We need a three-phase electricity meter for the DIN rail, the kind that sits behind external current transformers. Panel builders and landlords want it for billing in indoor distribution boards. Plan on about 40,000 a year. It has to go on a 35 x 7.5 top-hat rail and take no more than six modules, so 108 mm wide. Keep it under 100 mm high with any latch pulled out, under 65 mm in front of the rail face, and under 0.4 kg. The panel's cover plate starts 44 mm in front of the rail face and has the usual 46 mm high window, and the reading has to show through that.

Supply is 3 x 230/400 V, 50 Hz, four wires, accuracy class B. The transformers give 1 A or 5 A, 6 A at most, and 120 A for half a second in a fault. Stay under 0.5 VA per current path and 2 VA per voltage path, and keep metering if a phase or the neutral drops out. There's no earth, so it's class II, IP20 and must take a 6 kV impulse. Measuring wires are 0.5 to 4 mm², tightened to 0.5 N m under IEC 60999. Customers also want two pulse outputs, a tariff input and M-Bus. Somebody must be able to step through the readings by hand, and the test bench needs a light to count.

Utilities will seal the terminals separately from the case. Once their seal is cut, a fitter must reach every screw without opening the meter and without loose bits to drop in a live panel. Whatever opens should survive 25 N at its edge. It should come off the rail with a screwdriver and less than 30 N. We do board assembly, final assembly and calibration ourselves. Outside we have toolmakers, plastics and rubber moulders, die casters, sheet-metal and turning shops, fastener makers, coil winders, platers, label printers and the component distributors.

# The design

**Eleven clamps in six modules**

Three current pairs, three voltage leads and neutral in and out make eleven measuring terminals. The interfaces add eight small poles. At a 9 mm pitch, eleven terminals in one row take 99 mm of the 102.7 mm inside the case, and each current would have to turn round and come back to the same edge. I split them instead. Current enters at the top and leaves directly below, at x = -9, 9 and 27 mm, with neutral at 45. The voltage leads go in the lower row between them. That leaves the left side free for four bought two-pole blocks, two above and two below. The nearest interface pole is 18 mm from the first current terminal, centre to centre.

The current path is then a straight copper bar, 3.2 x 1.5 mm, so 6 A gives 6/4.8 = 1.25 A/mm². Over the 69 mm between clamps it has about 0.25 mOhm and loses 36 x 0.00025 = 9 mW. In the fault it carries 25 A/mm² for half a second, which warms it by under 2 K.

**Measuring without an earth**

A shunt of 8 mOhm would give 48 mV and use 0.3 VA, which is allowed. But the panel may earth its transformers' secondaries, while the meter's electronics sit at neutral, so each shunt would need its own isolated input. A ring core round each bar isolates by itself. With 2,000 turns, 6 A becomes 3 mA. The ring is potted in a 16 mm cup, which fits the 18 mm pitch, and a 0.9 mm moulded tube separates the winding from the bar. The cup's foot meets the back of the main board, to which its two pins are soldered.

The electronics float at neutral, so besides the currents only the interfaces need isolating. Optocouplers and opto-MOSFETs do that.

**Power from any two wires**

A capacitor dropper giving 40 mA draws 230 x 0.04 = 9 VA. Shared over three phases that is still 3 VA each, above the limit. Three 50 Hz transformers, one per phase, weigh about 80 g each and would break the mass limit. I rectify all four wires in one bridge and run a small flyback converter from the result. Any two wires then keep it alive. The bus reaches 400 x 1.41 = 564 V, so two 400 V capacitors share it in series. The transformer uses a ferrite core 16 mm wide.

**A terminal that cannot jack the case open**

Each wire lies under a copper bar or, for the voltages, a brass tag, and an M3 screw lifts a brass cage that squeezes the two together. The cage carries force and the bar or tag carries current. 0.5 N m gives roughly 0.5/(0.2 x 0.003) = 830 N. The cage opens 4.2 mm and closes fully onto the bar.

The screw must stay captive, so the hole for the driver is 4.4 mm at its inner end and the head is 5.2 mm. An ordinary screw, undone too far, would then push its head against the housing and force the sealed case apart. I end the screw in a plain pilot 3.5 mm long. The thread leaves the cage after 1.2 mm, before the head has used its 1.4 mm of free rise, and the screw turns idle. A push starts it again.

The cages sit in a seven-pocket carrier of glass-filled PBT. The same carrier, turned half round, serves both rows; the upper one uses four pockets. Brass tags pressed into the lower carrier take the voltages up to the board, and a spur on the neutral bar does the same for neutral.

**Fitting the depth and the window**

The depth stacks up from the back: rail face at 5.5 mm, floor to 7.5, bars at 17, main board front at 29.4, screw heads to 31.05, shoulder at 44. The trays of the closed terminal covers end at 49.5, exactly 44 mm in front of the rail face, so they lie behind the panel's plate. Only the covers' hinge cheeks and the 45 mm high nose pass the window. The nose holds a second board with the LCD, LED and switch, joined to the main board by a pin header.

**Covers that stay on**

Lift-off covers are simple, but they are the loose bits the fitter may drop. Mine swing 90 degrees on two pivots beside the nose. Open, a cover lies within 20.2 mm of the centre line, while the screws are at 34.5 and 38 mm. The pivots are trapped by the clear front cover, whose four legs catch inside the case, so neither comes off until the case is opened. A springy lug on the housing latches each cover, and a sealing wire passes through both.

The swing is stopped by a small dog on each cheek, running in an arc slot in the clear cover. 25 N at the middle of the edge acts 39 mm from the pivot and the dogs at about 12 mm, so each takes 25 x 39/12/2 = 41 N. The dog's root sees under 20 MPa. At a corner, one dog takes practically all the load: 81 N and under 40 MPa, where polycarbonate yields at about 60.

**Rail latch**

Two fixed hooks go over the upper lip. Below, an acetal slider has a 1 in 5 wedge, which a coil spring drives behind the lip until it grips, 0.6 mm short of its stop. At about 2 N/mm the spring gives 8 N there and 13 N with the slider pulled 3 mm. A spring moulded into the polycarbonate base would save two pieces, but it would stay bent for the meter's whole life and creep.

**Making it**

At 40,000 a year the case pieces justify moulds. They are flame-retardant polycarbonate, except the clear cover, which is plain polycarbonate from a polished tool. They need even walls, half a degree of draft, and slides for the wire entries and rail hooks. The case snaps are 1.3 mm thick, free for 6.5 mm from the seam to the catch, and bend about 0.55 mm: 1.5 x 1.3 x 0.55/6.5² = 2.5% strain, which polycarbonate takes once. Bars and tags are stamped and tinned, cages sawn from drawn brass, screws cold headed. Terminal blocks, header, LCD, LED and switch are bought.

**Putting it together**

1. Solder transformer, header, blocks and potted rings to the main board.
2. Add the loaded lower carrier, solder its tags and the neutral bar's spur, slide the current bars through the rings, push on the upper carrier and turn in the screws.
3. Snap the display frame over the button and display board, and stick on the nameplate.
4. Put slider and spring in the base, lower in the measuring unit, snap on the front housing and plug in the display.
5. Lay in both terminal covers and push the clear cover over their pivots.
6. Calibrate, test and label.

**Check against the brief**

- Width: met on nominal sizes, 107.7 mm of 108 over the side label. The moulder must confirm the 0.3 mm left as tolerance.
- Height: met, 89.5 mm, or 92.1 with the latch pulled.
- Depth: met, 59 mm from rail face to button.
- Rail: met for a nominal 35 mm rail, the recess is 35.4 mm at its mouth. Draft narrows it to 35.3 at the rail face, the widest rail EN 60715 allows, so it must be widened by the moulding tolerance.
- Window: met on nominal sizes only. The nose is 45 mm, but the roots of the covers' cheeks reach 45.8 and the covers end level with the back of the plate, so the fit is to be tested on first samples. With no gap behind the plate, the covers' trays must be made slightly shallower first, and the latching lugs, which end level with them, as much shorter.
- Mass: met, about 320 g.
- 6 A and the 120 A fault: met in the bars; the clamped joints are to be tested.
- Burden: the bar uses 9 mW of the 0.5 VA; contacts and the 2 VA voltage paths are to be measured.
- Class B, running with a wire missing, class II insulation and the 6 kV impulse: to be tested.
- Wires: the 3.7 x 4.2 mm opening takes 4 mm² and closes on 0.5 mm². The 0.5 N m clamping test is to be done.
- IP20: met. The wire entries are 7 x 8 and 11.2 x 5 mm, too small for a 12 mm finger.
- Interfaces, hand stepping and test light: terminals, button and LED are provided; their circuits are to be tested.
- Separate seals and access: met for the terminals and their screws. A wire seals each terminal cover and a label across the seam seals the case, but only on the right. The left snaps can be pressed through their windows, so that side needs a seal too, let into the wall to keep the width.
- No loose pieces: met for the covers and the measuring screws. The interface screws' 3.6 mm heads could pass their 4 mm driver holes, so the bought blocks must hold them captive; to be tested.
- 25 N on an open cover: met by calculation at the dogs, for a central load and at a corner; the whole cover is to be tested, with the clear cover's legs, which take the same pull.
- Release under 30 N: 13 N from the spring; friction to be tested.

The impulse is the tightest electrical point, above all for the converter's switching transistor. The M-Bus edges at 9,600 baud need checking on first samples. The program draws both boards without their small components, so circuit and layout are still to be checked before boards are ordered. There is no gasket, only an overlapping lip, which suits indoor boards and nothing wetter.

design.py (build123d, millimetres) builds the pieces and their assembly, and ends with product, the parts list, where each made piece names the folder of its shop programs. Its other words: bodies: what moves as one, the first standing still; joins: how the copies of a body hold; joints: a tree, each at 0 in the pose drawn; after: joints that move first; holds_by: the pair that keeps a setting, or hand, or load; stops: copies that meet at the end of a range; couples: gears, screws, belts and cables; followers: pushed along until they touch; springs: their two ends; order: each copy with the way it comes from, and how far; show: about six seconds of the product at work; stands: false if it is held, hung or bolted down; mounted: what a wall, door or bench holds; in_place: wound, tied or threaded where it sits; limbs: a latch, tab or flap that bends as part of its piece; yearly: how many are made in a year; spec: the ratings, loads, sizes and flows of such a product; tools: tool points with their payload. Part 1 of 2:

FILE: design.py
"""Three-phase DIN rail energy meter, transformer connected: 3 x 230/400 V, 1(6) A."""
from math import cos, radians, sin, tan
from build123d import *

# Case pieces lie on their backs: x across, y up the front, z forward from the back.
WIDTH, HEIGHT, DEPTH = 107.5, 89.5, 64
WALL, CORNER, ROOT_R, DRAFT, PLAY = 2, 2, 0.5, 0.5, 0.2
SEAM, SHOULDER = 39.5, 44
INSIDE_W, INSIDE_H, RIM, LIP, LIP_H, RIB, RIB_L = 102.7, 84.7, 1.1, 1.1, 1, 1.4, 4
NOTCH_X, NOTCH_W = (0, 18, 36), 10
SNAP_Y, SNAP_Z, SNAP_W, SNAP_T, BARB, BARB_H = 35, 33, 5, 1.3, 0.6, 2  # arms and barbs

# Foot for the top-hat rail EN 60715, 35 x 7.5
RAIL_FACE, RAIL_RECESS, RAIL_SLOT, RAIL_REACH = 5.5, 35.4, 1.2, 2
HOOK_X, HOOK_W, SKIRT = 36, 16, 1.6
FLOOR = RAIL_FACE + WALL
SLIDER_X, SLIDER_W, SLIDER_T, SLIDER_BACK, SLIDER_TRAVEL = -24, 12, 1.5, 0.3, 3
WEDGE_L, WEDGE_TIP, WEDGE_ROOT = 2.5, RAIL_FACE - 1.3, RAIL_FACE - 0.8
WING, WING_END, EYE_Y, EYE = 1.5, -31.8, -41.8, (5, 2)
ACCESS_W, ACCESS_DEEP, ACCESS_Z = 8, 5, 18
SPRING_D, SPRING_WIRE, SPRING_L, SPRING_FREE, SPRING_Y, SPRING_Z = 3.2, 0.5, 16, 19.5, -35, 3.7
SEAT_W, SEAT_L = 6.4, 2.5

# Nose to DIN 43880, with its clear cover
CLEAR_W, CLEAR_H, CLEAR_T, CLEAR_R = 103.6, 45, 1.5, 1.2
NOSE_W, NOSE_H, NOSE_T = CLEAR_W - 2 * (CLEAR_T + PLAY), CLEAR_H - 2 * (CLEAR_T + PLAY), 1.4
LEG_X, LEG_W, CATCH_Z, CATCH_H, CATCH_OUT = 43, 8.4, 34, 3, 0.9
LEG_Y, LEG_SLOT = (CLEAR_H - CLEAR_T) / 2, CLEAR_T + 0.3
TAB_OUT, TAB_T, TAB_R = 0.2, 2.4, 7

# Terminal covers and their sealing lugs
COVER_FACE, COVER_T, COVER_R = RAIL_FACE + 44, 1.6, 1.2
COVER_EDGE, CHEEK_TOP, CHEEK_HEEL, CHEEK_R = 22.8, 21.5, 4.5, 4.4
COVER_BEAM, COVER_RIB_Y, HEEL_RELIEF, HEEL_L = 2.4, 36.6, 0.3, 14
PIVOT_Y, PIVOT_Z, PIVOT_D, OPEN = 5.7, 58.5, 3.6, 90  # pins and swing
DOG_Y, DOG_Z, DOG_T, TRACK_IN, TRACK_OUT = 8.5, 47.6, 1.8, 10.1, 14.9
FINGER_T, FINGER_GAP, FINGER_ROOT, FINGER_BEND, PIP_D, PIP_H, PIP_ANGLE = 1.3, 2.4, 45, 3.5, 2, 0.65, 7.5
LUG_Y, LUG_W, LUG_T, SLOT_Y, SLOT_W, SLOT_H = 41.6, 9.6, 1.3, 41.7, 10.8, 2.8
RECESS_W, RECESS_Y, RAMP_Y, GUARD_W, SEAL_Y, GRIP_W = 6.4, 37.6, 39.2, 1.8, 43.8, 21
LUG_ROOT, LUG_BARB, LUG_BEND, WELL_Y, SEAL_Z, SEAL_H = 36.4, 0.5, 4, 39.9, 46.5, 2
LUG_FACE = LUG_Y - LUG_T / 2

# Display
PLATE_W, PLATE_H, PLATE_Z, FILM, DIE_R = 95.4, 38, 62, 0.2, 0.5
WINDOW_AT, WINDOW = (-21.4, 4.3), (52.6, 18)
KEY_X, KEY_NOTCH, LED_Y, LED_D = 45.6, (10.2, 14), 4.7, 3
BUTTON_Y, BUTTON, BUTTON_R, BUTTON_PROUD = -2, (3.7, 8.4), 0.7, 0.5
LABEL_AT, LABEL, SEAL_LABEL_AT, SEAL_LABEL = (31.3, 16), (33.4, 6), (4.5, 31.5), (40, 22)
READING, DIGIT_AT, DIGIT_STEP, DIGIT_W, DIGIT_H, STROKE, SLANT = "00245900", (-43.2, 5.8), 5.15, 4, 7.3, 0.6, 5
# Behind the nameplate
FRAME_W, FRAME_T, POST_D, PEG_D, CLIP_T = 99.8, 1.6, 3.2, 1.8, 1.25
FRAME_Z = PLATE_Z - FRAME_T
FLANGE_AT, FLANGE, FLANGE_T, KEY_PLAY, KEY_RIB, KEY_RIB_Z = (-0.5, -0.5), (6.2, 9.8), 1.2, 0.3, 2.6, 48
SWITCH_AT, SWITCH_LEGS, SWITCH_W, SWITCH_BODY, SWITCH_H, PLUNGER_D, KEY_TRAVEL = (44.6, -3), (8, 4.5), 6, 3.5, 5, 3.5, 0.25
DISPLAY, DISPLAY_Z, BOARD_T = (96.6, 34.6), FRAME_Z - KEY_PLAY - FLANGE_T - SWITCH_H, 1.6
FRAME_POSTS, CLIP_X = [(-45, -14), (11, 14), (44.5, 14), (44.5, -14)], (-30, 34)
LCD_AT, LCD, LCD_T, LCD_PLATE, LCD_LEDGE, LCD_LIFT = (-20.8, 3), (55, 23), 2.8, 1.3, 2.5, 3
LCD_PINS, LCD_PITCH, LCD_ROW, LED_LIFT = 24, 2, -12.8, 2
PADS, PAD_W = [(-44.5, 10), (2.5, 10)], 6

# Measuring terminals to IEC 60999, 0.5 to 4 mm2 at 0.5 N m
CURRENT_X, NEUTRAL_X, ENTRY, ENTRY_R, ENTRY_Z = (-9, 9, 27), 45, (7, 8), 2.5, 13.5
AUX_X, AUX_ENTRY, AUX_Z = (-44, -29.6), (11.2, 5), 32.5
# Inside the case
VOLTAGE_X, TERMINAL_Y, POCKETS, POCKET_PITCH, CARRIER_X = (0, 18, 36), 34.5, 7, 9, 18
CARRIER_W, CARRIER_IN, CARRIER_OUT, CARRIER_TOP, BARRIER = 64.8, 5.7, 4.9, 33.8, 1.5
COLLAR, COLLAR_Y, MOUTH, SLEEVE, SLEEVE_Y, DIVIDER, DIVIDER_Z = (7.3, 10), 7.4, (5.5, 8), (5, 6.2), 5.2, 1.5, 20
BAR_W, BAR_T, BAR_Z, BAR_OVER, BEND_R = 3.2, 1.5, 17, 3.9, 1.5
TAG_Y, TAG_BLADE, TAG_LEG, TAG_PIN, TAG_HOLE, TAIL = 26.5, 3, 3.8, 1.8, 2.6, 3
TAG_GRIP, TAG_STOP = -3.5, 0.05 - CARRIER_IN
SPUR_X, SPUR_ROOT, SPUR_Y = -4, 15, 24.5
CAGE_W, CAGE_L, CAGE_FLOOR, CAGE_ROOF, CAGE_R, OPENING = 6, 6, 3.6, 4.5, 0.25, 4.2
CAGE_WINDOW = (BAR_W + 2 * CAGE_R, OPENING + BAR_T + PLAY)
CAGE_Z, CAGE_H = BAR_Z - BAR_T / 2 - OPENING - CAGE_FLOOR, CAGE_FLOOR + CAGE_WINDOW[1] + CAGE_ROOF
THROAT, THROAT_Z = (CAGE_WINDOW[0], OPENING), BAR_Z - (BAR_T + OPENING) / 2 + PLAY
POCKET, BAR_SLOT, TAG_SLOT = (CAGE_W + 4 * PLAY, CAGE_L + 4 * PLAY), (BAR_W + 2 * PLAY, BAR_T + 0.3), (BAR_W - 0.1, BAR_T)
SCREW_D, SCREW_PITCH, SCREW_L, HEAD_D, HEAD_H, HEAD_SLOT, DRIVER_D = 3, 0.5, 11.5, 5.2, 1.8, 0.8, 4.4
PILOT_D, PILOT_L, SCREW_RISE = 2.3, 3.5, 1.4
CAGE_LIFT = 3 * SCREW_PITCH  # terminals are delivered three turns from fully open
HEAD_Z = BAR_Z + BAR_T / 2 + SCREW_L
TUBE_Z = HEAD_Z + HEAD_H + SCREW_RISE
MAIN, MAIN_Z, MAIN_CUT = (102.1, 84.1), 29.4, (-15.2, 29.2)
MAIN_BACK = MAIN_Z - BOARD_T
CARRIER_LEDGE = MAIN_BACK - PLAY
HOLD_X, HOLD_Y, PROP_AT = 49.8, 24, (-18, -8)
AUX_Y, AUX_PITCH, AUX_FRONT, AUX_BACK, AUX_H, AUX_SCREW = 38, 5.08, 4, 3.6, 10, 2.5
HEADER_AT, HEADER_ROWS, GRID, HEADER_PIN, SOCKET_H, PLUGGED = (-12.5, 5), 6, 2.54, 0.64, 8.5, 5.5
HEADER_NETS = "S0_2 S0_1 TX RX TARIFF PFAIL GND MISO SCK MOSI CS +3V3"

# Current transformers, 1 : 2000
CT_Y, CUP_D, CUP_H, CUP_T, CUP_SOLE, CUP_BORE, POT_LEVEL, POT_BED = 26.5, 16, 9.6, 0.9, 1.5, 4, 9.2, 0.5
RING_OUT, RING_IN, RING_H, COIL_OUT, COIL_IN, COIL_H = 12, 8.2, 5, 13.2, 6.8, 6.6
PIN_D, PIN_L, PIN_BED, PIN_PITCH = 1, 6, (1.8, 3.6), 5
CUP_FOOT, COIL_Z = MAIN_BACK - BAR_Z, CUP_T + POT_BED + COIL_H / 2
CT_PIN_Y, CT_PIN_Z = CUP_FOOT + TAIL - PIN_L, 7

# Flyback transformer on an E 16/8/5 core
FLYBACK_AT, FLYBACK_PINS, FLYBACK_Z = (40, 13), (8, 12), 8.6
E_W, E_H, E_T, E_WINDOW, E_SLOT, E_GAP = 16, 8.1, 4.5, 11.6, 5.9, 0.2
BOBBIN_BORE, BOBBIN_TUBE, BOBBIN_FLANGE, BOBBIN_H, BOBBIN_T, PIN_POST, STANDOFF = 4.9, 6.5, 11.2, 11.6, 0.8, 3.2, 0.8
PRIMARY_W, TAPE_W, SECONDARY_W, LEAD = 8.5, 9.1, 10.3, 0.4

TERMINALS = [(x, 1) for x in (*CURRENT_X, NEUTRAL_X)] + [(x, -1) for x in (*CURRENT_X, NEUTRAL_X, *VOLTAGE_X)]
TAGS = [(x, -TAG_Y) for x in VOLTAGE_X] + [(NEUTRAL_X + SPUR_X, SPUR_Y)]
SIDES = (1, -1)
AUX_POLES = [(x + s * AUX_PITCH / 2, side * AUX_Y) for side in SIDES for x in AUX_X for s in SIDES]
ON_FLOOR = (Align.CENTER, Align.CENTER, Align.MIN)
CUT = Mode.SUBTRACT


def level(root, tip):
    return Plane((0, 0, root), x_dir=(1, 0, 0), z_dir=(0, 0, tip - root))


class Block(BasePartObject):
    """A rectangular boss or pocket, drafted from its root to its tip."""

    def __init__(self, width, height, root, tip, bevel=0, radius=0, mode=Mode.ADD):
        with BuildPart() as block:
            with BuildSketch() as outline:
                Rectangle(width, height)
                if bevel:
                    chamfer(outline.vertices(), bevel)
                if radius:
                    fillet(outline.vertices(), radius)
            extrude(amount=abs(tip - root), taper=DRAFT)
        super().__init__(level(root, tip) * block.part, mode=mode)


class Peg(BasePartObject):
    """A round boss or hole, drafted from its root to its tip."""

    def __init__(self, tip_d, root, tip, mode=Mode.ADD):
        length = abs(tip - root)
        super().__init__(Solid.make_cone(tip_d / 2 + length / 100, tip_d / 2, length, level(root, tip)), mode=mode)


def barb(face, out, catch, tip):
    """A snap's section: square at the catch, with a lead-in from the tip."""
    Polygon((face - out / 2, catch), (face + out, catch), (face + out, catch + (tip - catch) / 5), (face - out / 2, tip), align=None)


def guide_channel():
    """The way of the slider's wings, drafted toward the lower edge"""
    with BuildPart() as channel:
        with BuildSketch(Plane.XZ.offset(RAIL_RECESS / 2 - PLAY)), Locations((SLIDER_X, RAIL_FACE - WING / 2)):
            Rectangle(SLIDER_W + 2 * (WING + PLAY), WING + PLAY)
        extrude(amount=(HEIGHT - RAIL_RECESS) / 2 + 1, taper=-DRAFT)
    return channel.part


def make_base():
    edge, lip_z = RAIL_RECESS / 2, RAIL_FACE - RAIL_SLOT
    guide_x, guide_l = SLIDER_W / 2 + PLAY, -edge - WING_END + SLIDER_TRAVEL
    with BuildPart() as base:
        Block(WIDTH, HEIGHT, SEAM, 0, bevel=CORNER)
        Block(INSIDE_W + 2 * LIP, INSIDE_H + 2 * LIP, SEAM, SEAM + LIP_H, bevel=1.5)
        Block(INSIDE_W, INSIDE_H, SEAM + LIP_H, FLOOR, bevel=1, mode=CUT)
        fillet(base.edges().group_by(Axis.Z)[1], ROOT_R)
        with GridLocations(INSIDE_W + LIP, 2 * SNAP_Y, 2, 2):
            Block(2 * LIP, SNAP_W + 4 * PLAY, SEAM + LIP_H, SEAM, mode=CUT)
        with GridLocations(1, INSIDE_H, 1, 2):  # room for the sealing lugs to bend
            Block(GRIP_W, 3 * LIP, SEAM + LIP_H, SEAM, mode=CUT)
            Block(SLOT_W, LIP, SEAM, LUG_ROOT, mode=CUT)
        # Rail recess, between two cored feet
        Block(WIDTH + 2, RAIL_RECESS, 0, RAIL_FACE, mode=CUT)
        inner, outer = edge + SKIRT, HEIGHT / 2 - WALL
        with GridLocations(1, inner + outer, 1, 2):
            Block(WIDTH - 2 * WALL, outer - inner, 0, RAIL_FACE, bevel=1, mode=CUT)
        with Locations(*[(x, HEIGHT / 2) for x in NOTCH_X]):
            Block(NOTCH_W, 3 * WALL, 0, RAIL_FACE, mode=CUT)
        # Fixed hooks
        for s in SIDES:
            with BuildSketch(Plane.YZ.offset(s * HOOK_X)):
                Polygon((inner, lip_z), (edge - 1.4, lip_z), (edge - RAIL_REACH, lip_z - 0.4), (edge - RAIL_REACH, lip_z - WALL),
                        (inner, lip_z - 3), align=None)
            extrude(amount=HOOK_W, dir=(s, 0, 0), taper=DRAFT)
        # Slider guides, spring seat and screwdriver access
        with Locations((SLIDER_X, -HEIGHT / 2 + ACCESS_DEEP / 2 + WALL - 0.5)):
            Block(ACCESS_W + 2 * WALL, ACCESS_DEEP + 1, FLOOR, ACCESS_Z + WALL)
        with Locations((SLIDER_X, -HEIGHT / 2)):
            Block(ACCESS_W, 2 * ACCESS_DEEP, RAIL_FACE, ACCESS_Z, mode=CUT)
            Block(2 * guide_x, HEIGHT - edge, 0, RAIL_FACE, mode=CUT)
        with Locations((SLIDER_X, -edge - (guide_l + SKIRT) / 2)), GridLocations(2 * guide_x + WING + WALL, 1, 2, 1):
            Block(WING + WALL, guide_l + SKIRT, RAIL_FACE, RAIL_FACE - WING - WALL)
        add(guide_channel(), mode=CUT)
        with Locations((SLIDER_X, SPRING_Y - SEAT_L / 2)):
            Block(SEAT_W, SEAT_L, RAIL_FACE + ROOT_R, SLIDER_BACK + SLIDER_T + PLAY)
        # Ribs under the main board and behind the terminal carriers
        with GridLocations(2 * HOLD_X + 1, HOLD_Y, 2, 3):
            Block(RIB_L, SKIRT, FLOOR, MAIN_BACK)
        with Locations((sum(AUX_X) / 2, 0)), GridLocations(1, INSIDE_H - RIB_L + 2, 1, 2):
            Block(SKIRT, RIB_L, FLOOR, MAIN_BACK)
        with Locations(PROP_AT), PolarLocations(0, 2, angular_range=180):
            Block(1.5 * RIB_L, SKIRT, FLOOR, MAIN_BACK)
        with Locations((CARRIER_X, 0)), GridLocations(2 * POCKET_PITCH, 2 * (TERMINAL_Y - CARRIER_IN) - RIB - PLAY, 4, 2):
            Block(POCKET_PITCH - RIB - 2 * PLAY, RIB, FLOOR, FLOOR + 3)
        with Locations((CARRIER_X, 0)), GridLocations(POCKET_PITCH, 2 * (TERMINAL_Y + CARRIER_OUT + PLAY) + RIB_L, POCKETS - 1, 2):
            Block(DIVIDER, RIB_L, FLOOR, DIVIDER_Z)  # barriers between the carriers' collars
        # Wire entries, which narrow inward, and snap windows
        for x, side in TERMINALS:
            for y, size in ((HEIGHT / 2, ENTRY), (TERMINAL_Y + COLLAR_Y, MOUTH)):
                with BuildSketch(Plane.XZ.offset(-side * y)), Locations((x, ENTRY_Z)):
                    RectangleRounded(*size, ENTRY_R)
            loft(mode=CUT)
        for side in SIDES:
            with BuildSketch(Plane.XZ.offset(-side * HEIGHT / 2)):
                with Locations(*[(x, AUX_Z) for x in AUX_X]):
                    RectangleRounded(*AUX_ENTRY, 0.5)
            extrude(amount=1.5 * WALL, both=True, mode=CUT)
            with BuildSketch(Plane.YZ.offset(side * WIDTH / 2)), Locations((0, SNAP_Z + PLAY)), GridLocations(2 * SNAP_Y, 1, 2, 1):
                Rectangle(SNAP_W + 2 * PLAY, BARB_H + PLAY, align=(Align.CENTER, Align.MAX))
            extrude(amount=1.5 * WALL, both=True, mode=CUT)
    return base.part


def make_front_housing():
    under, arm_x = SHOULDER - WALL, INSIDE_W / 2 - 0.1
    well_in, well_out = WELL_Y - RIM, INSIDE_H / 2 - 0.1
    catch_z, barb_w = COVER_FACE - COVER_T, (LUG_W - RECESS_W) / 2 - PLAY
    with BuildPart() as lug:
        with Locations((0, LUG_FACE)):
            Block(LUG_W + PLAY, 2 * LUG_T, LUG_ROOT, COVER_FACE)
        split(bisect_by=Plane.XZ.offset(-LUG_FACE), keep=Keep.BOTTOM)
        with BuildSketch(Plane.YZ):
            barb(LUG_FACE, -LUG_BARB, catch_z + PLAY, COVER_FACE)
        extrude(amount=LUG_W / 2 - 0.1, both=True)
        with Locations((0, LUG_Y - LUG_T + 0.05)):
            Block(RECESS_W, LUG_T, COVER_FACE, catch_z, mode=CUT)
        with Locations((0, LUG_Y, SEAL_Z)), GridLocations((RECESS_W + GUARD_W) / 2, 1, 2, 1):
            Box((RECESS_W - GUARD_W) / 2, 2 * LUG_T, SEAL_H, mode=CUT)  # eyes for the sealing wire
        with Locations((0, WELL_Y - LUG_T / 2)):
            Block(GUARD_W, LUG_T, SHOULDER, catch_z - 1)
    with BuildPart() as front:
        Block(WIDTH, HEIGHT, SEAM, SHOULDER, bevel=CORNER)
        Block(INSIDE_W, INSIDE_H, SEAM, under, bevel=1, mode=CUT)
        Block(WIDTH - 2 * RIM, HEIGHT - 2 * RIM, SEAM, SEAM + LIP_H + PLAY, bevel=1.5, mode=CUT)
        # Nose: its side walls carry the display frame
        Block(NOSE_W, NOSE_H, SHOULDER, PLATE_Z + FILM)
        Block(NOSE_W - 2 * NOSE_T, NOSE_H - 2 * NOSE_T, under, DEPTH, mode=CUT)
        Block(WIDTH, PLATE_H + 3 * PLAY, DEPTH, FRAME_Z, mode=CUT)
        # Ribs behind the switch take the finger's push
        with Locations((NOSE_W / 2 - NOSE_T + 2 * PLAY - KEY_RIB / 2, SWITCH_AT[1])):
            Block(KEY_RIB - 2 * PLAY, 2 * SWITCH_W, DEPTH, KEY_RIB_Z, mode=CUT)
            with GridLocations(1, SWITCH_LEGS[1], 1, 2):
                Block(KEY_RIB, RIB, KEY_RIB_Z, DISPLAY_Z - BOARD_T - 0.1)
        # Saddles under the covers' pivots
        with GridLocations(NOSE_W + CLEAR_T - 2 * PLAY, 2 * PIVOT_Y, 2, 2):
            Block(CLEAR_T + 4 * PLAY, PIVOT_D - PLAY, SHOULDER, PIVOT_Z - (PIVOT_D + PLAY) / 2)
        # The clear cover's legs pass the shoulder and are caught inside the sealed case
        with GridLocations(2 * LEG_X, 2 * LEG_Y, 2, 2):
            Block(LEG_W + 2 * PLAY, LEG_SLOT, SHOULDER, under, mode=CUT)
        with GridLocations(2 * LEG_X, 2 * LEG_Y + LEG_SLOT + SNAP_T, 2, 2):
            Block(SNAP_W + 2 * PLAY, SNAP_T, under, CATCH_Z)
        with BuildSketch(Plane.YZ.offset(LEG_X), Plane.YZ.offset(-LEG_X)):
            for s in SIDES:
                barb(s * (LEG_Y + LEG_SLOT / 2), -s * CATCH_OUT, CATCH_Z, CATCH_Z + CATCH_H)
        extrude(amount=SNAP_W / 2, both=True)
        # Finger wells, from whose floors the sealing lugs spring
        with GridLocations(1, well_in + well_out, 1, 2):
            Block(GRIP_W + 2 * RIB, well_out - well_in, under, LUG_ROOT - RIB)
        with GridLocations(GRIP_W + RIB, 2 * well_out, 2, 2):
            Block(RIB, 1, under, SEAM + LIP_H + PLAY)
        with GridLocations(1, 2 * WELL_Y + 6, 1, 2):
            Block(GRIP_W, 6, SHOULDER, LUG_ROOT, mode=CUT)
        with GridLocations(RECESS_W + barb_w + PLAY, WELL_Y + LUG_FACE, 2, 2):
            Block(barb_w + 3 * PLAY, LUG_FACE - WELL_Y, LUG_ROOT - RIB, LUG_ROOT, mode=CUT)
        with PolarLocations(0, 2):
            add(lug.part)
        # Screwdriver tubes keep the terminal screws captive
        with Locations(*[(x, side * TERMINAL_Y) for x, side in TERMINALS]):
            Peg(DRIVER_D + WALL, under, TUBE_Z)
            Peg(DRIVER_D, SHOULDER, TUBE_Z, mode=CUT)
        with Locations(*AUX_POLES):
            Peg(DRIVER_D - 0.4, SHOULDER, under, mode=CUT)
        # Posts hold the main board down, snap arms close the case
        with GridLocations(2 * HOLD_X - 1, 2 * HOLD_Y, 2, 2):
            Peg(WALL, under, MAIN_Z + 0.1)
        with GridLocations(2 * arm_x - SNAP_T, 2 * SNAP_Y, 2, 2):
            Block(SNAP_T, SNAP_W + 2 * PLAY, under, SNAP_Z - BARB_H)
        with GridLocations(INSIDE_W + LIP, 2 * SNAP_Y, 2, 2):
            Block(2 * LIP, SNAP_W + 2 * PLAY, under, SEAM)
        with BuildSketch(Plane.XZ.offset(SNAP_Y), Plane.XZ.offset(-SNAP_Y)):
            for s in SIDES:
                barb(s * arm_x, s * BARB, SNAP_Z, SNAP_Z - BARB_H)
        extrude(amount=SNAP_W / 2, both=True)
    return front.part


def cheek_outline():
    """In front of the cover's face it stays within the 46 window of a DIN 43880 cover plate."""
    front, neck = PIVOT_Z + CHEEK_R, (CHEEK_TOP + PLAY, COVER_FACE)
    with BuildSketch(Plane.YZ.offset(CLEAR_W / 2 + PLAY)) as side:
        with BuildLine():
            eye = CenterArc((PIVOT_Y, PIVOT_Z), CHEEK_R, 90, 103)
            Polyline(eye @ 1, (CHEEK_HEEL, SHOULDER), (COVER_EDGE + PLAY, SHOULDER), (COVER_EDGE + PLAY, COVER_FACE), neck, (CHEEK_TOP, front), eye @ 0)
        make_face()
        fillet(side.vertices().sort_by_distance((CHEEK_TOP, front))[0], CORNER)
        fillet(side.vertices().sort_by_distance(neck)[0], COVER_R)
    return side.sketch


def cover_hollow():
    """Leaves a wall along both long edges, and ribs that shut the sealing wire off from the screws"""
    inner, outer = COVER_EDGE + COVER_BEAM, HEIGHT / 2 - COVER_T
    with BuildPart() as hollow:
        with Locations((0, (inner + outer) / 2)):
            Block(WIDTH - 2 * COVER_BEAM, outer - inner, SHOULDER, COVER_FACE - COVER_T, bevel=1.5)
        with Locations((0, COVER_RIB_Y)):
            Block(WIDTH, RIB, COVER_FACE - COVER_T, SHOULDER, mode=CUT)
        with Locations((0, (COVER_RIB_Y + HEIGHT / 2) / 2)), GridLocations(GRIP_W + 2 * RIB, 1, 2, 1):
            Block(RIM, HEIGHT / 2 - COVER_RIB_Y, COVER_FACE - COVER_T, SHOULDER, mode=CUT)
    return hollow.part


def make_terminal_cover():
    inside, cheek_x = COVER_FACE - COVER_T, CLEAR_W / 2 + PLAY
    with BuildPart() as cheek:
        extrude(cheek_outline(), amount=WALL)
        with Locations(((cheek_x + WIDTH / 2) / 2, 0)):
            Block(WIDTH / 2 - cheek_x, HEIGHT, SHOULDER, DEPTH, mode=Mode.INTERSECT)
        fillet(cheek.faces().sort_by(Axis.X)[-1].edges().filter_by_position(Axis.Z, COVER_FACE, DEPTH), 0.7)
        # The pivot, and the dog that stops the open cover
        with BuildSketch(Plane.YZ.offset(NOSE_W / 2 + PLAY)):
            with Locations((PIVOT_Y, PIVOT_Z)):
                Circle(PIVOT_D / 2)
            with Locations((DOG_Y, DOG_Z)):
                Circle(DOG_T / 2)
                Rectangle(DOG_T, DOG_Z - SHOULDER, align=(Align.CENTER, Align.MAX))
        extrude(amount=CLEAR_T + 3 * PLAY)
    with BuildPart() as cover:
        Block(WIDTH, HEIGHT, SHOULDER, COVER_FACE, bevel=CORNER)
        fillet(cover.edges().group_by(Axis.Z)[-1], COVER_R)
        add(cover_hollow(), mode=CUT)
        fillet(cover.edges(Select.LAST).group_by(Axis.Z)[-1], ROOT_R)
        Block(2 * WIDTH, 2 * COVER_EDGE, COVER_FACE, SHOULDER, mode=CUT)
        split(bisect_by=Plane.XZ, keep=Keep.BOTTOM)
        add([cheek.part, cheek.part.mirror(Plane.YZ)])
        Block(2 * WIDTH, 2 * HEEL_L, SHOULDER, SHOULDER + HEEL_RELIEF, mode=CUT)  # the heels swing clear of the shoulder
        with Locations((0, SLOT_Y)):
            Block(SLOT_W, SLOT_H, COVER_FACE, inside - ROOT_R, mode=CUT)
        # Ledge for the lug's barbs
        with BuildSketch(Plane.YZ):
            Polygon((RAMP_Y, inside), (LUG_FACE, inside), (LUG_FACE, inside - 0.3), (LUG_FACE - 1, inside - 1.2), (RAMP_Y, inside - 1.2), align=None)
        extrude(amount=SLOT_W / 2, both=True)
        # The sealing wire's way: down the ramp, through the lug, out through two notches
        with BuildSketch(Plane.YZ):
            Polygon((RECESS_Y, COVER_FACE), (RAMP_Y, inside + 0.5), (RAMP_Y, SHOULDER), (SLOT_Y, SHOULDER), (SLOT_Y, COVER_FACE), align=None)
        extrude(amount=RECESS_W / 2, both=True, mode=CUT)
        low, high = SEAL_Z - SEAL_H / 2, SEAL_Z + SEAL_H / 2
        with BuildSketch(*[Plane.YZ.offset(s * (RECESS_W + GUARD_W) / 4) for s in SIDES]):
            Polygon((SLOT_Y, low), (HEIGHT, low), (HEIGHT, DEPTH), (SEAL_Y, DEPTH), (SEAL_Y, high), (SLOT_Y, high), align=None)
        extrude(amount=(RECESS_W - GUARD_W) / 4, both=True, mode=CUT)
    return cover.part


def dog_track():
    """A dog's slot about its pivot: the end stops the open cover, and a pip on a springy finger holds it there"""
    gap_r = TRACK_IN - FINGER_T - FINGER_GAP / 2
    with BuildSketch(Plane.YZ.shift_origin((0, PIVOT_Y, PIVOT_Z))) as track:
        Circle(TRACK_OUT)
        Rectangle(TRACK_OUT, 2 * TRACK_OUT)
        Circle(TRACK_IN, mode=CUT)
        with BuildLine(mode=Mode.PRIVATE):
            gap = CenterArc((0, 0), gap_r, -FINGER_ROOT, OPEN)
        SlotArc(gap, FINGER_GAP)
        with PolarLocations(TRACK_IN + PIP_H - PIP_D / 2, 1, PIP_ANGLE):
            Rectangle(2 * PIP_D, 2 * PIP_D, align=(Align.CENTER, Align.MIN))
            Circle(PIP_D / 2, mode=CUT)
        with Locations((0, DOG_Y + DOG_T / 2 - PIVOT_Y)):
            Rectangle(CLEAR_H, CLEAR_H, align=(Align.MIN, Align.MAX), mode=Mode.INTERSECT)
    return track.sketch


def make_clear_cover():
    slot, track = (PIVOT_D + PLAY) / 2, dog_track()
    with BuildPart() as clear:
        Block(CLEAR_W, CLEAR_H, SHOULDER, DEPTH)
        fillet(clear.edges().group_by(Axis.Z)[-1], CLEAR_R)
        with GridLocations(CLEAR_W + 2 * (TAB_OUT - TAB_R), 1, 2, 1):  # a rounded tab at each side
            Peg(2 * TAB_R, DEPTH - TAB_T, DEPTH)
        Block(CLEAR_W - 2 * CLEAR_T, CLEAR_H - 2 * CLEAR_T, SHOULDER, PLATE_Z + FILM + 0.1, mode=CUT)
        fillet(clear.edges(Select.LAST).group_by(Axis.Z)[-1], ROOT_R)
        # Slots trap the terminal covers' pivots and guide their dogs
        with BuildSketch(Plane.YZ), Locations((PIVOT_Y, PIVOT_Z), (-PIVOT_Y, PIVOT_Z)):
            Circle(slot)
            Polygon((slot, 0), (-slot, 0), (-slot - PLAY, SHOULDER - PIVOT_Z), (slot + PLAY, SHOULDER - PIVOT_Z), align=None)
        extrude(amount=CLEAR_W, both=True, mode=CUT)
        for outline in (track, track.mirror(Plane.XZ)):
            extrude(outline, amount=CLEAR_W, both=True, mode=CUT)
        # Four legs with eyes for the catches inside the case
        with GridLocations(2 * LEG_X, 2 * LEG_Y, 2, 2):
            Block(LEG_W, CLEAR_T, SHOULDER, CATCH_Z - BARB_H)
            with Locations((0, 0, CATCH_Z - 0.1)):
                Box(SNAP_W + 2 * PLAY, 2 * CLEAR_T, CATCH_H, align=ON_FLOOR, mode=CUT)
        with Locations((KEY_X, BUTTON_Y)):
            Block(BUTTON[0] + 2 * PLAY, BUTTON[1] + 2 * PLAY, DEPTH, PLATE_Z, radius=BUTTON_R + PLAY, mode=CUT)
    return clear.part


def make_display_frame():
    clip_y, catch = DISPLAY[1] / 2 + 0.1, DISPLAY_Z - BOARD_T - PLAY
    with BuildPart() as frame:
        Block(FRAME_W, PLATE_H + PLAY, FRAME_Z, PLATE_Z)
        with Locations(WINDOW_AT):
            Block(*WINDOW, PLATE_Z, FRAME_Z, mode=CUT)
        with Locations((KEY_X, LED_Y)):
            Peg(LED_D + PLAY, PLATE_Z, FRAME_Z, mode=CUT)
        with Locations((KEY_X, BUTTON_Y)):
            Block(BUTTON[0] + 2 * PLAY, BUTTON[1] + 2 * PLAY, PLATE_Z, FRAME_Z, radius=BUTTON_R + PLAY, mode=CUT)
        # Posts and clips for the display board
        with Locations(*FRAME_POSTS):
            Peg(POST_D, FRAME_Z, DISPLAY_Z)
            Peg(PEG_D, DISPLAY_Z, catch)
        with Locations(*[(x, 0) for x in CLIP_X]):
            with GridLocations(1, 2 * clip_y + CLIP_T, 1, 2):
                Block(SNAP_W + 2 * PLAY, CLIP_T, FRAME_Z, catch - BARB_H)
            with GridLocations(1, 2 * clip_y - RIB, 1, 2):
                Block(SNAP_W + 4 * PLAY, RIB, PLATE_Z, FRAME_Z, mode=CUT)
        with BuildSketch(*[Plane.YZ.offset(x) for x in CLIP_X]):
            for s in SIDES:
                barb(s * clip_y, -s * LUG_BARB, catch, catch - BARB_H)
        extrude(amount=SNAP_W / 2, both=True)
    return frame.part


def make_button():
    top = DEPTH + BUTTON_PROUD - FRAME_Z + KEY_PLAY
    with BuildPart() as button:
        Block(*BUTTON, 0, top, radius=BUTTON_R)
        fillet(button.edges().group_by(Axis.Z)[-1], 0.3)
        with Locations(FLANGE_AT):
            Block(*FLANGE, -FLANGE_T, 0, radius=BUTTON_R)
        Block(BUTTON[0] - 2 * FLANGE_T, BUTTON[1] - 2 * FLANGE_T, -FLANGE_T, top - FLANGE_T, mode=CUT)
    return button.part


def make_nameplate():
    with BuildPart() as plate:
        with BuildSketch() as outline:
            Rectangle(PLATE_W, PLATE_H)
            with Locations(WINDOW_AT):
                Rectangle(*WINDOW, mode=CUT)
            with Locations((PLATE_W / 2, 0)):
                Rectangle(*KEY_NOTCH, mode=CUT)
            fillet(outline.vertices().sort_by_distance(((PLATE_W - KEY_NOTCH[0]) / 2, KEY_NOTCH[1] / 2))[0], CORNER)
        extrude(amount=FILM)
    return plate.part


def label(size):
    with BuildPart() as film:
        with BuildSketch():
            RectangleRounded(*size, DIE_R)
        extrude(amount=FILM)
    return film.part


def make_ratio_label():
    return label(LABEL)


def make_seal_label():
    return label(SEAL_LABEL)


def make_rail_slider():
    """Its spring wedges it behind the rail's lower lip, 0.6 short of its stop"""
    edge, top, plate = -RAIL_RECESS / 2, RAIL_FACE - 0.1, SLIDER_BACK + SLIDER_T
    tail, seat = -HEIGHT / 2 + 2 * PLAY, SPRING_Y + SPRING_L
    with BuildPart() as slider:
        with BuildSketch(Plane.YZ):
            Polygon((edge, top), (edge, WEDGE_ROOT), (edge + WEDGE_L, WEDGE_TIP), (edge + WEDGE_L, WEDGE_TIP - 0.5), (edge, SLIDER_BACK),
                    (tail, SLIDER_BACK), (tail, plate), (WING_END - PLAY, plate), (WING_END, top), align=None)
        extrude(amount=SLIDER_W, both=True)
        Block(SLIDER_W, 2 * HEIGHT, top, 0, mode=Mode.INTERSECT)
        with Locations((0, (edge + WING_END) / 2)):
            Block(SLIDER_W + 2 * WING, edge - WING_END, top, RAIL_FACE - WING)
        with Locations((0, seat - SPRING_L / 2)):
            Block(SPRING_D + 3 * PLAY, SPRING_L, top, plate, mode=CUT)
            with GridLocations(SLIDER_W - 3 * RIB, 1, 2, 1):
                Block(RIB, SPRING_L, top, plate, mode=CUT)
        with BuildSketch(Plane.YZ), Locations((SPRING_Y - SEAT_L, plate)):
            Polygon((0, 0), (0, BARB + PLAY), (-0.5, BARB + PLAY), (-2.5, 0), align=None)  # snaps over the spring seat
        extrude(amount=SEAT_W / 2, both=True)
        with Locations((0, EYE_Y)):
            Block(*EYE, plate, SLIDER_BACK, radius=0.5, mode=CUT)
    return slider.part


def make_slider_spring():
    with BuildPart() as spring:
        Cylinder(SPRING_D / 2, SPRING_L, align=ON_FLOOR)
        Hole(SPRING_D / 2 - SPRING_WIRE)
    return spring.part


def carrier_slots():
    """Bars slide into every other pocket through a lead-in; tags are pressed into those between."""
    face, length = Plane((0, -CARRIER_IN, BAR_Z), x_dir=(1, 0, 0), z_dir=(0, 1, 0)), CARRIER_IN + BAR_OVER + 0.1
    with BuildPart() as slots:
        for size, count, depth, taper in ((BAR_SLOT, 4, length, DRAFT), ([side + 1 for side in BAR_SLOT], 4, 1, 30), (TAG_SLOT, 3, length, 0)):
            with BuildSketch(face), GridLocations(2 * POCKET_PITCH, 1, count, 1):
                Rectangle(*size)
            extrude(amount=depth, taper=taper)
    return slots.part


def funnel():
    """Takes the insulation of 4 mm2 wire, and leads its core through a throat that is open up to the bar."""
    with BuildPart() as way:
        for y, z, size, radius in ((COLLAR_Y, ENTRY_Z, MOUTH, ENTRY_R), (SLEEVE_Y, THROAT_Z, SLEEVE, 2.2), (CAGE_L / 2 + 0.8, THROAT_Z, THROAT, ROOT_R)):
            with BuildSketch(Plane.XZ.offset(-y)), Locations((0, z)):
                RectangleRounded(*size, radius)
        loft(ruled=True)
        extrude(way.faces().sort_by(Axis.Y)[0], amount=1)
    return way.part


def make_terminal_carrier():
    """Seven pockets; wires enter from +y, bars from -y; the main board keeps its ledge down"""
    slots, way = carrier_slots(), funnel()
    with BuildPart() as carrier:
        with Locations((0, (CARRIER_OUT - CARRIER_IN) / 2)):
            Block(CARRIER_W, CARRIER_IN + CARRIER_OUT, CARRIER_LEDGE, FLOOR)
        chamfer(carrier.edges().group_by(Axis.Z)[0], ROOT_R)
        Block(CARRIER_W - WALL, 2 * CARRIER_OUT, CARRIER_LEDGE, CARRIER_TOP)
        with Locations((0, -CARRIER_IN - BARRIER / 2 + 2 * PLAY)), GridLocations(POCKET_PITCH, 1, POCKETS + 1, 1):
            Block(RIB, BARRIER + 5 * PLAY, CARRIER_LEDGE, FLOOR)
        with GridLocations(POCKET_PITCH, 1, POCKETS, 1):
            Block(*POCKET, CARRIER_TOP, CAGE_Z, mode=CUT)
        chamfer(carrier.edges(Select.LAST).group_by(Axis.Z)[-1], 2 * PLAY)
        with BuildSketch(Plane.XZ.offset(-COLLAR_Y)), Locations((0, ENTRY_Z)), GridLocations(POCKET_PITCH, 1, POCKETS, 1):
            RectangleRounded(*COLLAR, ENTRY_R)
        extrude(amount=COLLAR_Y - CARRIER_OUT + ROOT_R, taper=-DRAFT)
        with GridLocations(POCKET_PITCH, 1, POCKETS, 1):
            add(way, mode=CUT)
        add(slots, mode=CUT)
    return carrier.part


def make_terminal_cage():
    """Its roof is tapped M3; the thinnest wire passes neither beside the bar nor under the raised floor"""
    with BuildPart() as cage:
        with BuildSketch(Plane.XZ):
            Rectangle(CAGE_W, CAGE_H, align=(Align.CENTER, Align.MIN))
            with Locations((0, CAGE_FLOOR)):
                RectangleRounded(*CAGE_WINDOW, CAGE_R, align=(Align.CENTER, Align.MIN), mode=CUT)
        extrude(amount=CAGE_L / 2, both=True)
        with Locations((0, 0, CAGE_H)):
            Hole(SCREW_D / 2, CAGE_ROOF + CAGE_R)
    return cage.part


def make_terminal_screw():
    """Undone, its thread leaves the cage before its head meets the front housing, and the plain pilot keeps it in line"""
    with BuildPart() as screw:
        Cylinder(HEAD_D / 2, HEAD_H, align=ON_FLOOR)
        fillet(screw.edges().sort_by(Axis.Z)[-1], 0.3)
        with Locations((0, 0, PILOT_L - SCREW_L)):
            Cylinder(SCREW_D / 2, SCREW_L - PILOT_L, align=ON_FLOOR)
        chamfer(screw.edges().sort_by(Axis.Z)[0], 0.3)
        with Locations((0, 0, -SCREW_L)):
            Cylinder(PILOT_D / 2, PILOT_L, align=ON_FLOOR)
        with Locations((0, 0, HEAD_H)):
            Box(HEAD_D, HEAD_SLOT, 2 * HEAD_SLOT, mode=CUT)
    return screw.part


def make_current_bar():
    with BuildPart() as bar:
        Box(BAR_W, 2 * (TERMINAL_Y + BAR_OVER), BAR_T)
    return bar.part


def make_neutral_bar():
    """Links both neutral terminals; a spur beside it is bent up to the main board"""
    with BuildPart() as bar:
        with BuildLine(Plane.YZ.offset(SPUR_X)):
            FilletPolyline((SPUR_ROOT, 0), (SPUR_Y, 0), (SPUR_Y, MAIN_BACK - BAR_Z + TAIL), radius=BEND_R + BAR_T / 2)
        with BuildSketch(Plane.XZ.offset(-SPUR_ROOT)), Locations((SPUR_X, 0)):
            Rectangle(TAG_PIN, BAR_T)
        sweep()
        with Locations((SPUR_X / 2, SPUR_ROOT + BAR_W / 2)):
            Box(-SPUR_X, BAR_W, BAR_T)
        add(make_current_bar())
    return bar.part


def tag_edge():
    """From the tip: the blade, the wider grip that is pressed into the carrier, and the shoulder that takes a wire's pull."""
    return [(TAG_BLADE / 2, BAR_OVER + 0.5), (TAG_BLADE / 2, TAG_GRIP + 0.5), (BAR_W / 2, TAG_GRIP), (BAR_W / 2, TAG_STOP), (TAG_LEG / 2, TAG_STOP)]


def make_voltage_tag():
    """Leads a voltage terminal to the main board"""
    leg, shoulder = TAG_Y - TERMINAL_Y, MAIN_BACK - BAR_Z
    with BuildPart() as tag:
        with BuildLine(Plane.YZ):
            FilletPolyline((BAR_OVER, 0), (leg, 0), (leg, shoulder + TAIL), radius=BEND_R + BAR_T / 2)
        with BuildSketch(Plane.XZ.offset(-BAR_OVER)):
            Rectangle(TAG_LEG, BAR_T)
        sweep()
        with BuildSketch():
            Polygon(*tag_edge(), (TAG_LEG, BAR_OVER), align=None)
            mirror(about=Plane.YZ)
        extrude(amount=BAR_T, both=True, mode=CUT)
        with Locations((0, leg, shoulder)), GridLocations(BAR_W + TAG_PIN, 1, 2, 1):
            Box(BAR_W, 2 * BAR_T, TAIL, align=ON_FLOOR, mode=CUT)
    return tag.part


def cup_room(wall=CUP_T, sole=CUP_SOLE):
    """The cup's outline inside its walls, round with a flat foot, drafted from its mouth."""
    with BuildPart() as room:
        with BuildSketch(level(CUP_H, 0)):
            Circle(CUP_D / 2 - wall)
            Rectangle(CUP_D - 2 * wall, CUP_FOOT - sole, align=(Align.CENTER, Align.MAX))
        extrude(amount=CUP_H - wall, taper=DRAFT)
    return room.part


def cup_posts():
    """The tube for the bar, three pips that let the resin run under the coil, and a bed under each pin's bare end."""
    with BuildPart() as posts:
        Peg(CUP_BORE + 2 * CUP_T, CUP_T, CUP_H)
        with PolarLocations((COIL_OUT + COIL_IN) / 4, 3, 90):
            Peg(PIN_D, CUP_T, CUP_T + POT_BED)
        with Locations((0, CT_PIN_Y + PIN_D)), GridLocations(PIN_PITCH, 1, 2, 1):
            Block(*PIN_BED, CUP_T, CT_PIN_Z)
    return posts.part


def ct_pins():
    with BuildPart() as pins:
        with BuildSketch(Plane.XZ.offset(-CT_PIN_Y)), Locations((0, CT_PIN_Z)), GridLocations(PIN_PITCH, 1, 2, 1):
            Circle(PIN_D / 2)
        extrude(amount=-PIN_L)
    return pins.part


def make_ct_cup():
    with BuildPart() as cup:
        add(cup_room(0, 0))
        add(cup_room(), mode=CUT)
        add(cup_posts())
        Peg(CUP_BORE, 0, CUP_H, mode=CUT)
        add(ct_pins(), mode=CUT)
    return cup.part


def make_ct_core():
    with BuildPart() as core:
        Cylinder(RING_OUT / 2, RING_H)
        Hole(RING_IN / 2)
    return core.part


def coil_room():
    with BuildPart() as coil:
        with BuildSketch(Plane.XZ), Locations(((COIL_OUT + COIL_IN) / 4, 0)):
            RectangleRounded((COIL_OUT - COIL_IN) / 2, COIL_H, 0.8)
        revolve()
        with Locations((0, (RING_OUT + RING_IN) / 4, RING_H / 2)):
            Box(PIN_D, (RING_OUT - RING_IN) / 2 - PLAY, COIL_H, align=ON_FLOOR, mode=CUT)  # between the first and the last turn
        with Locations((0, CT_PIN_Y + PIN_D, CT_PIN_Z - COIL_Z)), GridLocations(PIN_PITCH, 1, 2, 1):
            Box(PIN_D + 2 * LEAD, 2 * LEAD, PIN_D / 2 + LEAD, align=(Align.CENTER, Align.MAX, Align.MIN))
            with Locations((0, 0, PIN_D / 2 + LEAD)):
                Box(LEAD, COIL_OUT / 4, LEAD / 2, align=(Align.CENTER, Align.MAX, Align.MAX))
    return coil.part


def make_ct_winding():
    with BuildPart() as winding:
        add(coil_room())
        add(make_ct_core(), mode=CUT)
        add(Pos(Z=-COIL_Z) * ct_pins(), mode=CUT)
    return winding.part


def make_ct_potting():
    with BuildPart() as potting:
        add(cup_room())
        add(cup_posts(), mode=CUT)
        with Locations((0, 0, COIL_Z)):
            add(coil_room(), mode=CUT)
            add(make_ct_core(), mode=CUT)
        add(ct_pins(), mode=CUT)
        split(bisect_by=Plane.XY.offset(POT_LEVEL), keep=Keep.BOTTOM)
    return potting.part


def make_coil_pin():
    with BuildPart() as pin:
        Cylinder(PIN_D / 2, PIN_L, align=ON_FLOOR)
    return pin.part


def make_bobbin():
    with BuildPart() as bobbin:
        with BuildSketch():
            RectangleRounded(BOBBIN_TUBE, BOBBIN_TUBE, BOBBIN_T)
        extrude(amount=BOBBIN_H / 2, both=True)
        with Locations(*[(0, 0, s * (BOBBIN_H - BOBBIN_T) / 2) for s in SIDES]):
            Box(BOBBIN_FLANGE, BOBBIN_FLANGE, BOBBIN_T)
        with GridLocations(*FLYBACK_PINS, 2, 2):
            Block(PIN_POST, PIN_POST, BOBBIN_T - BOBBIN_H / 2, STANDOFF - FLYBACK_Z)
        with GridLocations(1, BOBBIN_FLANGE - PIN_POST, 1, 2):
            Block(WALL, RIM, -BOBBIN_H / 2, -FLYBACK_Z)
        Block(BOBBIN_BORE, BOBBIN_BORE, BOBBIN_H / 2, -BOBBIN_H / 2, mode=CUT)
        with GridLocations(*FLYBACK_PINS, 2, 2), Locations((0, 0, -FLYBACK_Z)):
            Cylinder(PIN_D / 2, PIN_L - TAIL, align=ON_FLOOR, mode=CUT)
    return bobbin.part


def make_ferrite_half():
    with BuildPart() as ferrite:
        with BuildSketch():
            Rectangle(E_W, E_H, align=(Align.CENTER, Align.MIN))
            with GridLocations((E_WINDOW + E_T) / 2, 1, 2, 1):
                RectangleRounded((E_WINDOW - E_T) / 2, 2 * E_SLOT, PLAY, mode=CUT)
            Rectangle(E_WINDOW, E_GAP, mode=CUT)
        extrude(amount=E_T / 2, both=True)
    return ferrite.part


def layer(inner, outer, margin, side=0):
    """A layer on the bobbin; a winding's two ends pass over the flange and are wrapped on the pins under their posts."""
    half, x, y = BOBBIN_H / 2 - BOBBIN_T - margin, FLYBACK_PINS[0] / 2, side * FLYBACK_PINS[1] / 2
    lead_x, wrap_z = x - PIN_POST / 2 - LEAD, STANDOFF - FLYBACK_Z - LEAD
    with BuildPart() as coil:
        if side:
            with Locations((lead_x, y / 2, -half)):
                Box(LEAD, abs(y) + LEAD, LEAD, align=ON_FLOOR)
            with Locations((lead_x, y, wrap_z)):
                Box(LEAD, LEAD, -half - wrap_z, align=ON_FLOOR)
                Box(x - lead_x, LEAD, LEAD, align=(Align.MIN, Align.CENTER, Align.MIN))
            with Locations((x, y, wrap_z)):
                Cylinder(PIN_D / 2 + LEAD, LEAD, align=ON_FLOOR)
                Cylinder(PIN_D / 2, LEAD, align=ON_FLOOR, mode=CUT)
            mirror(about=Plane.YZ)
        with BuildSketch():
            RectangleRounded(outer, outer, BOBBIN_T + (outer - BOBBIN_TUBE) / 2)
        extrude(amount=half, both=True)
        with BuildSketch():
            RectangleRounded(inner, inner, BOBBIN_T + (inner - BOBBIN_TUBE) / 2)
        extrude(amount=half, both=True, mode=CUT)
    return coil.part


def make_primary_winding():
    return layer(BOBBIN_TUBE, PRIMARY_W, 0, -1)


def make_winding_tape():
    return layer(PRIMARY_W, TAPE_W, LEAD + 0.1)


def make_secondary_winding():
    return layer(TAPE_W, SECONDARY_W, 2 * LEAD, 1)


def make_lcd_pad():
    with BuildPart() as pad:
        with BuildSketch():
            RectangleRounded(PAD_W, PAD_W, DIE_R)
        extrude(amount=LCD_LIFT)
    return pad.part


def make_main_board():
    with BuildPart() as board:
        with BuildSketch() as outline:
            Rectangle(*MAIN)
            with Locations(*[(MAIN_CUT[0] + WIDTH / 2, s * (MAIN_CUT[1] + HEIGHT / 2)) for s in SIDES]):
                Rectangle(WIDTH, HEIGHT, mode=CUT)
            fillet(outline.vertices(), 1.5)
        extrude(amount=BOARD_T)
        with Locations(*TAGS):
            Hole(TAG_HOLE / 2)
        with Locations(*AUX_POLES, *[(x + s * PIN_PITCH / 2, CT_Y - CT_PIN_Z) for x in CURRENT_X for s in SIDES]):
            Hole(0.65)
        with Locations(FLYBACK_AT), GridLocations(*FLYBACK_PINS, 2, 2):
            Hole(0.65)
        with Locations(HEADER_AT), GridLocations(GRID, GRID, 2, HEADER_ROWS):
            Hole(0.5)
    return board.part


def make_display_board():
    with BuildPart() as board:
        with BuildSketch():
            RectangleRounded(*DISPLAY, 1)
        extrude(amount=BOARD_T)
        with Locations(*FRAME_POSTS):
            Hole((PEG_D + PLAY) / 2)
        with Locations(HEADER_AT), GridLocations(GRID, GRID, 2, HEADER_ROWS):
            Hole(0.5)
        with Locations((LCD_AT[0], LCD_AT[1] + LCD_ROW)), GridLocations(LCD_PITCH, 1, LCD_PINS, 1):
            Hole(0.4)
        with Locations((KEY_X, LED_Y)), GridLocations(GRID, 1, 2, 1):
            Hole(0.45)
    return board.part


# Bought parts
def make_lcd_glass():
    with BuildPart() as glass:
        Box(*LCD, LCD_PLATE, align=ON_FLOOR)
        with Locations((0, LCD_LEDGE / 2)):
            Box(LCD[0], LCD[1] - LCD_LEDGE, LCD_T, align=ON_FLOOR)
    return glass.part


def make_lcd_pins():
    with BuildPart() as pins:
        with Locations((0, LCD_ROW, LCD_PLATE + 0.3)), GridLocations(LCD_PITCH, 1, LCD_PINS, 1):
            Box(0.6, 0.3, LCD_PLATE + LCD_LIFT + TAIL, align=(Align.CENTER, Align.CENTER, Align.MAX))
            Box(0.6, LCD_LEDGE, LCD_PLATE + 0.6, align=(Align.CENTER, Align.MIN, Align.MAX))
        add(make_lcd_glass(), mode=CUT)
    return pins.part


def make_lcd_digits():
    x, y, lean = (DIGIT_W - STROKE) / 2, (DIGIT_H - STROKE) / 4, tan(radians(SLANT))
    segments = dict(a=(0, 2 * y), b=(x, y), c=(x, -y), d=(0, -2 * y), e=(-x, -y), f=(-x, y), g=(0, 0))
    lit = {"0": "abcdef", "2": "abged", "4": "fgbc", "5": "afgcd", "9": "abcdfg"}
    with BuildPart() as digits:
        with BuildSketch():
            for i, figure in enumerate(READING):
                for name in lit[figure]:
                    with Locations((i * DIGIT_STEP + lean * segments[name][1], 0)), Locations(segments[name]):
                        Rectangle(*((2 * x - STROKE - 0.1, STROKE) if name in "adg" else (STROKE, 2 * y - 0.1, -SLANT)))
            with Locations((4.5 * DIGIT_STEP - 2 * y * lean, -2 * y)):
                Rectangle(STROKE, STROKE)
        extrude(amount=0.05)
    return digits.part


def make_led():
    with BuildPart() as led:
        Cylinder(LED_D / 2, 5.2, align=ON_FLOOR)
        fillet(led.edges().sort_by(Axis.Z)[-1], 1.4)
        Cylinder(1.9, 1, align=ON_FLOOR)
        with Locations((0, 0, -2)), GridLocations(GRID, 1, 2, 1):
            Box(0.5, 0.5, 4)
    return led.part


def make_switch_body():
    with BuildPart() as body:
        Box(SWITCH_W, SWITCH_W, SWITCH_BODY - 0.4, align=ON_FLOOR)
        Box(SWITCH_W - 0.3, SWITCH_W - 0.3, SWITCH_BODY, align=ON_FLOOR)
        with GridLocations(SWITCH_LEGS[1], SWITCH_LEGS[1], 2, 2):
            Cylinder(0.4, SWITCH_BODY + 0.2, align=ON_FLOOR)
        with GridLocations(1, SWITCH_LEGS[1], 1, 2):
            Box(SWITCH_LEGS[0] + 1, 0.7, 0.3, align=ON_FLOOR)
            Box(SWITCH_W + 1.4, 0.7, 1.3, align=ON_FLOOR)
        with Locations((0, 0, SWITCH_BODY)):
            Hole(PLUNGER_D / 2 + 0.1, 1.3)
    return body.part


def make_switch_plunger():
    with BuildPart() as plunger:
        with Locations((0, 0, SWITCH_BODY - 0.8)):
            Cylinder(PLUNGER_D / 2, SWITCH_H - SWITCH_BODY + 0.8, align=ON_FLOOR)
        chamfer(plunger.edges().sort_by(Axis.Z)[-1], 0.15)
    return plunger.part


def make_aux_housing():
    with BuildPart() as housing:
        with BuildSketch(Plane.YZ):
            Polygon((-AUX_FRONT, 0), (-AUX_FRONT, 6.4), (1.4 - AUX_FRONT, AUX_H), (AUX_BACK - 0.4, AUX_H), (AUX_BACK, 6.4), (AUX_BACK, 0), align=None)
        extrude(amount=AUX_PITCH, both=True)
        with GridLocations(AUX_PITCH, 1, 2, 1):
            with Locations((0, -1, 1.2)):
                Box(3.8, 6.8, 5.2, align=ON_FLOOR, mode=CUT)
            with Locations((0, 0, AUX_H)):
                Hole(1.9, 4)
            Hole(PIN_D / 2 + 0.05)
    return housing.part

def make_aux_clamps():
    with BuildPart() as clamps, GridLocations(AUX_PITCH, 1, 2, 1):
        with Locations((0, 0, 1.2)):
            Box(3.8, 4.8, 5.2, align=ON_FLOOR)
        with Locations((0, 0, 2)):
            Box(2.4, 4.8, 3.2, align=ON_FLOOR, mode=CUT)
            Cylinder(AUX_SCREW / 2, AUX_H, align=ON_FLOOR, mode=CUT)
        with Locations((0, 0, -1.3)):
            Cylinder(PIN_D / 2, 5)
    return clamps.part


def make_aux_screws():
    with BuildPart() as screws, GridLocations(AUX_PITCH, 1, 2, 1):
        with Locations((0, 0, 6.4)):
            Cylinder(AUX_SCREW / 2, 3.6)
            Cylinder(1.8, 1.8, align=ON_FLOOR)
        with Locations((0, 0, 8.2)):
            Box(4, 0.6, 1.6, mode=CUT)
    return screws.part


def make_pin_header():
    stack = DISPLAY_Z - BOARD_T - SOCKET_H - MAIN_Z
    with BuildPart() as header:
        with Locations((0, 0, 0), (0, 0, stack - GRID - 0.5)):
            Box(2 * GRID, HEADER_ROWS * GRID, GRID, align=ON_FLOOR)
        with Locations((0, 0, -TAIL)), GridLocations(GRID, GRID, 2, HEADER_ROWS):
            Box(HEADER_PIN, HEADER_PIN, TAIL + stack + PLUGGED, align=ON_FLOOR)
    return header.part


def make_pin_socket():
    with BuildPart() as socket:
        Box(2 * GRID, HEADER_ROWS * GRID, SOCKET_H, align=ON_FLOOR)
        with GridLocations(GRID, GRID, 2, HEADER_ROWS):
            Box(HEADER_PIN, HEADER_PIN, PLUGGED + 1, align=ON_FLOOR, mode=CUT)
            with Locations((0, 0, SOCKET_H)):
                Box(0.3, HEADER_PIN, TAIL, align=ON_FLOOR)
    return socket.part


# The meter stands as on its rail, with the front toward -y.
UPRIGHT = Location((0, 0, HEIGHT / 2), (90, 0, 0))
FRONT, BACK, UP, DOWN = [0, -1, 0], [0, 1, 0], [0, 0, 1], [0, 0, -1]


def at(x=0, y=0, z=0, turn=(0, 0, 0)):
    return UPRIGHT * Location((x, y, z), turn)


def row(x, side, y, z):
    """A place in the upper row, or turned half round in the lower one."""
    return at(x, side * y, z, (0, 0, 90 - 90 * side))


def point(x, y, z):
    return list(at(x, y, z).position)


if __name__ == "__main__":
    cover, carrier, cage, screw = make_terminal_cover(), make_terminal_carrier(), make_terminal_cage(), make_terminal_screw()
    bar, tag, pin, ferrite = make_current_bar(), make_voltage_tag(), make_coil_pin(), make_ferrite_half()
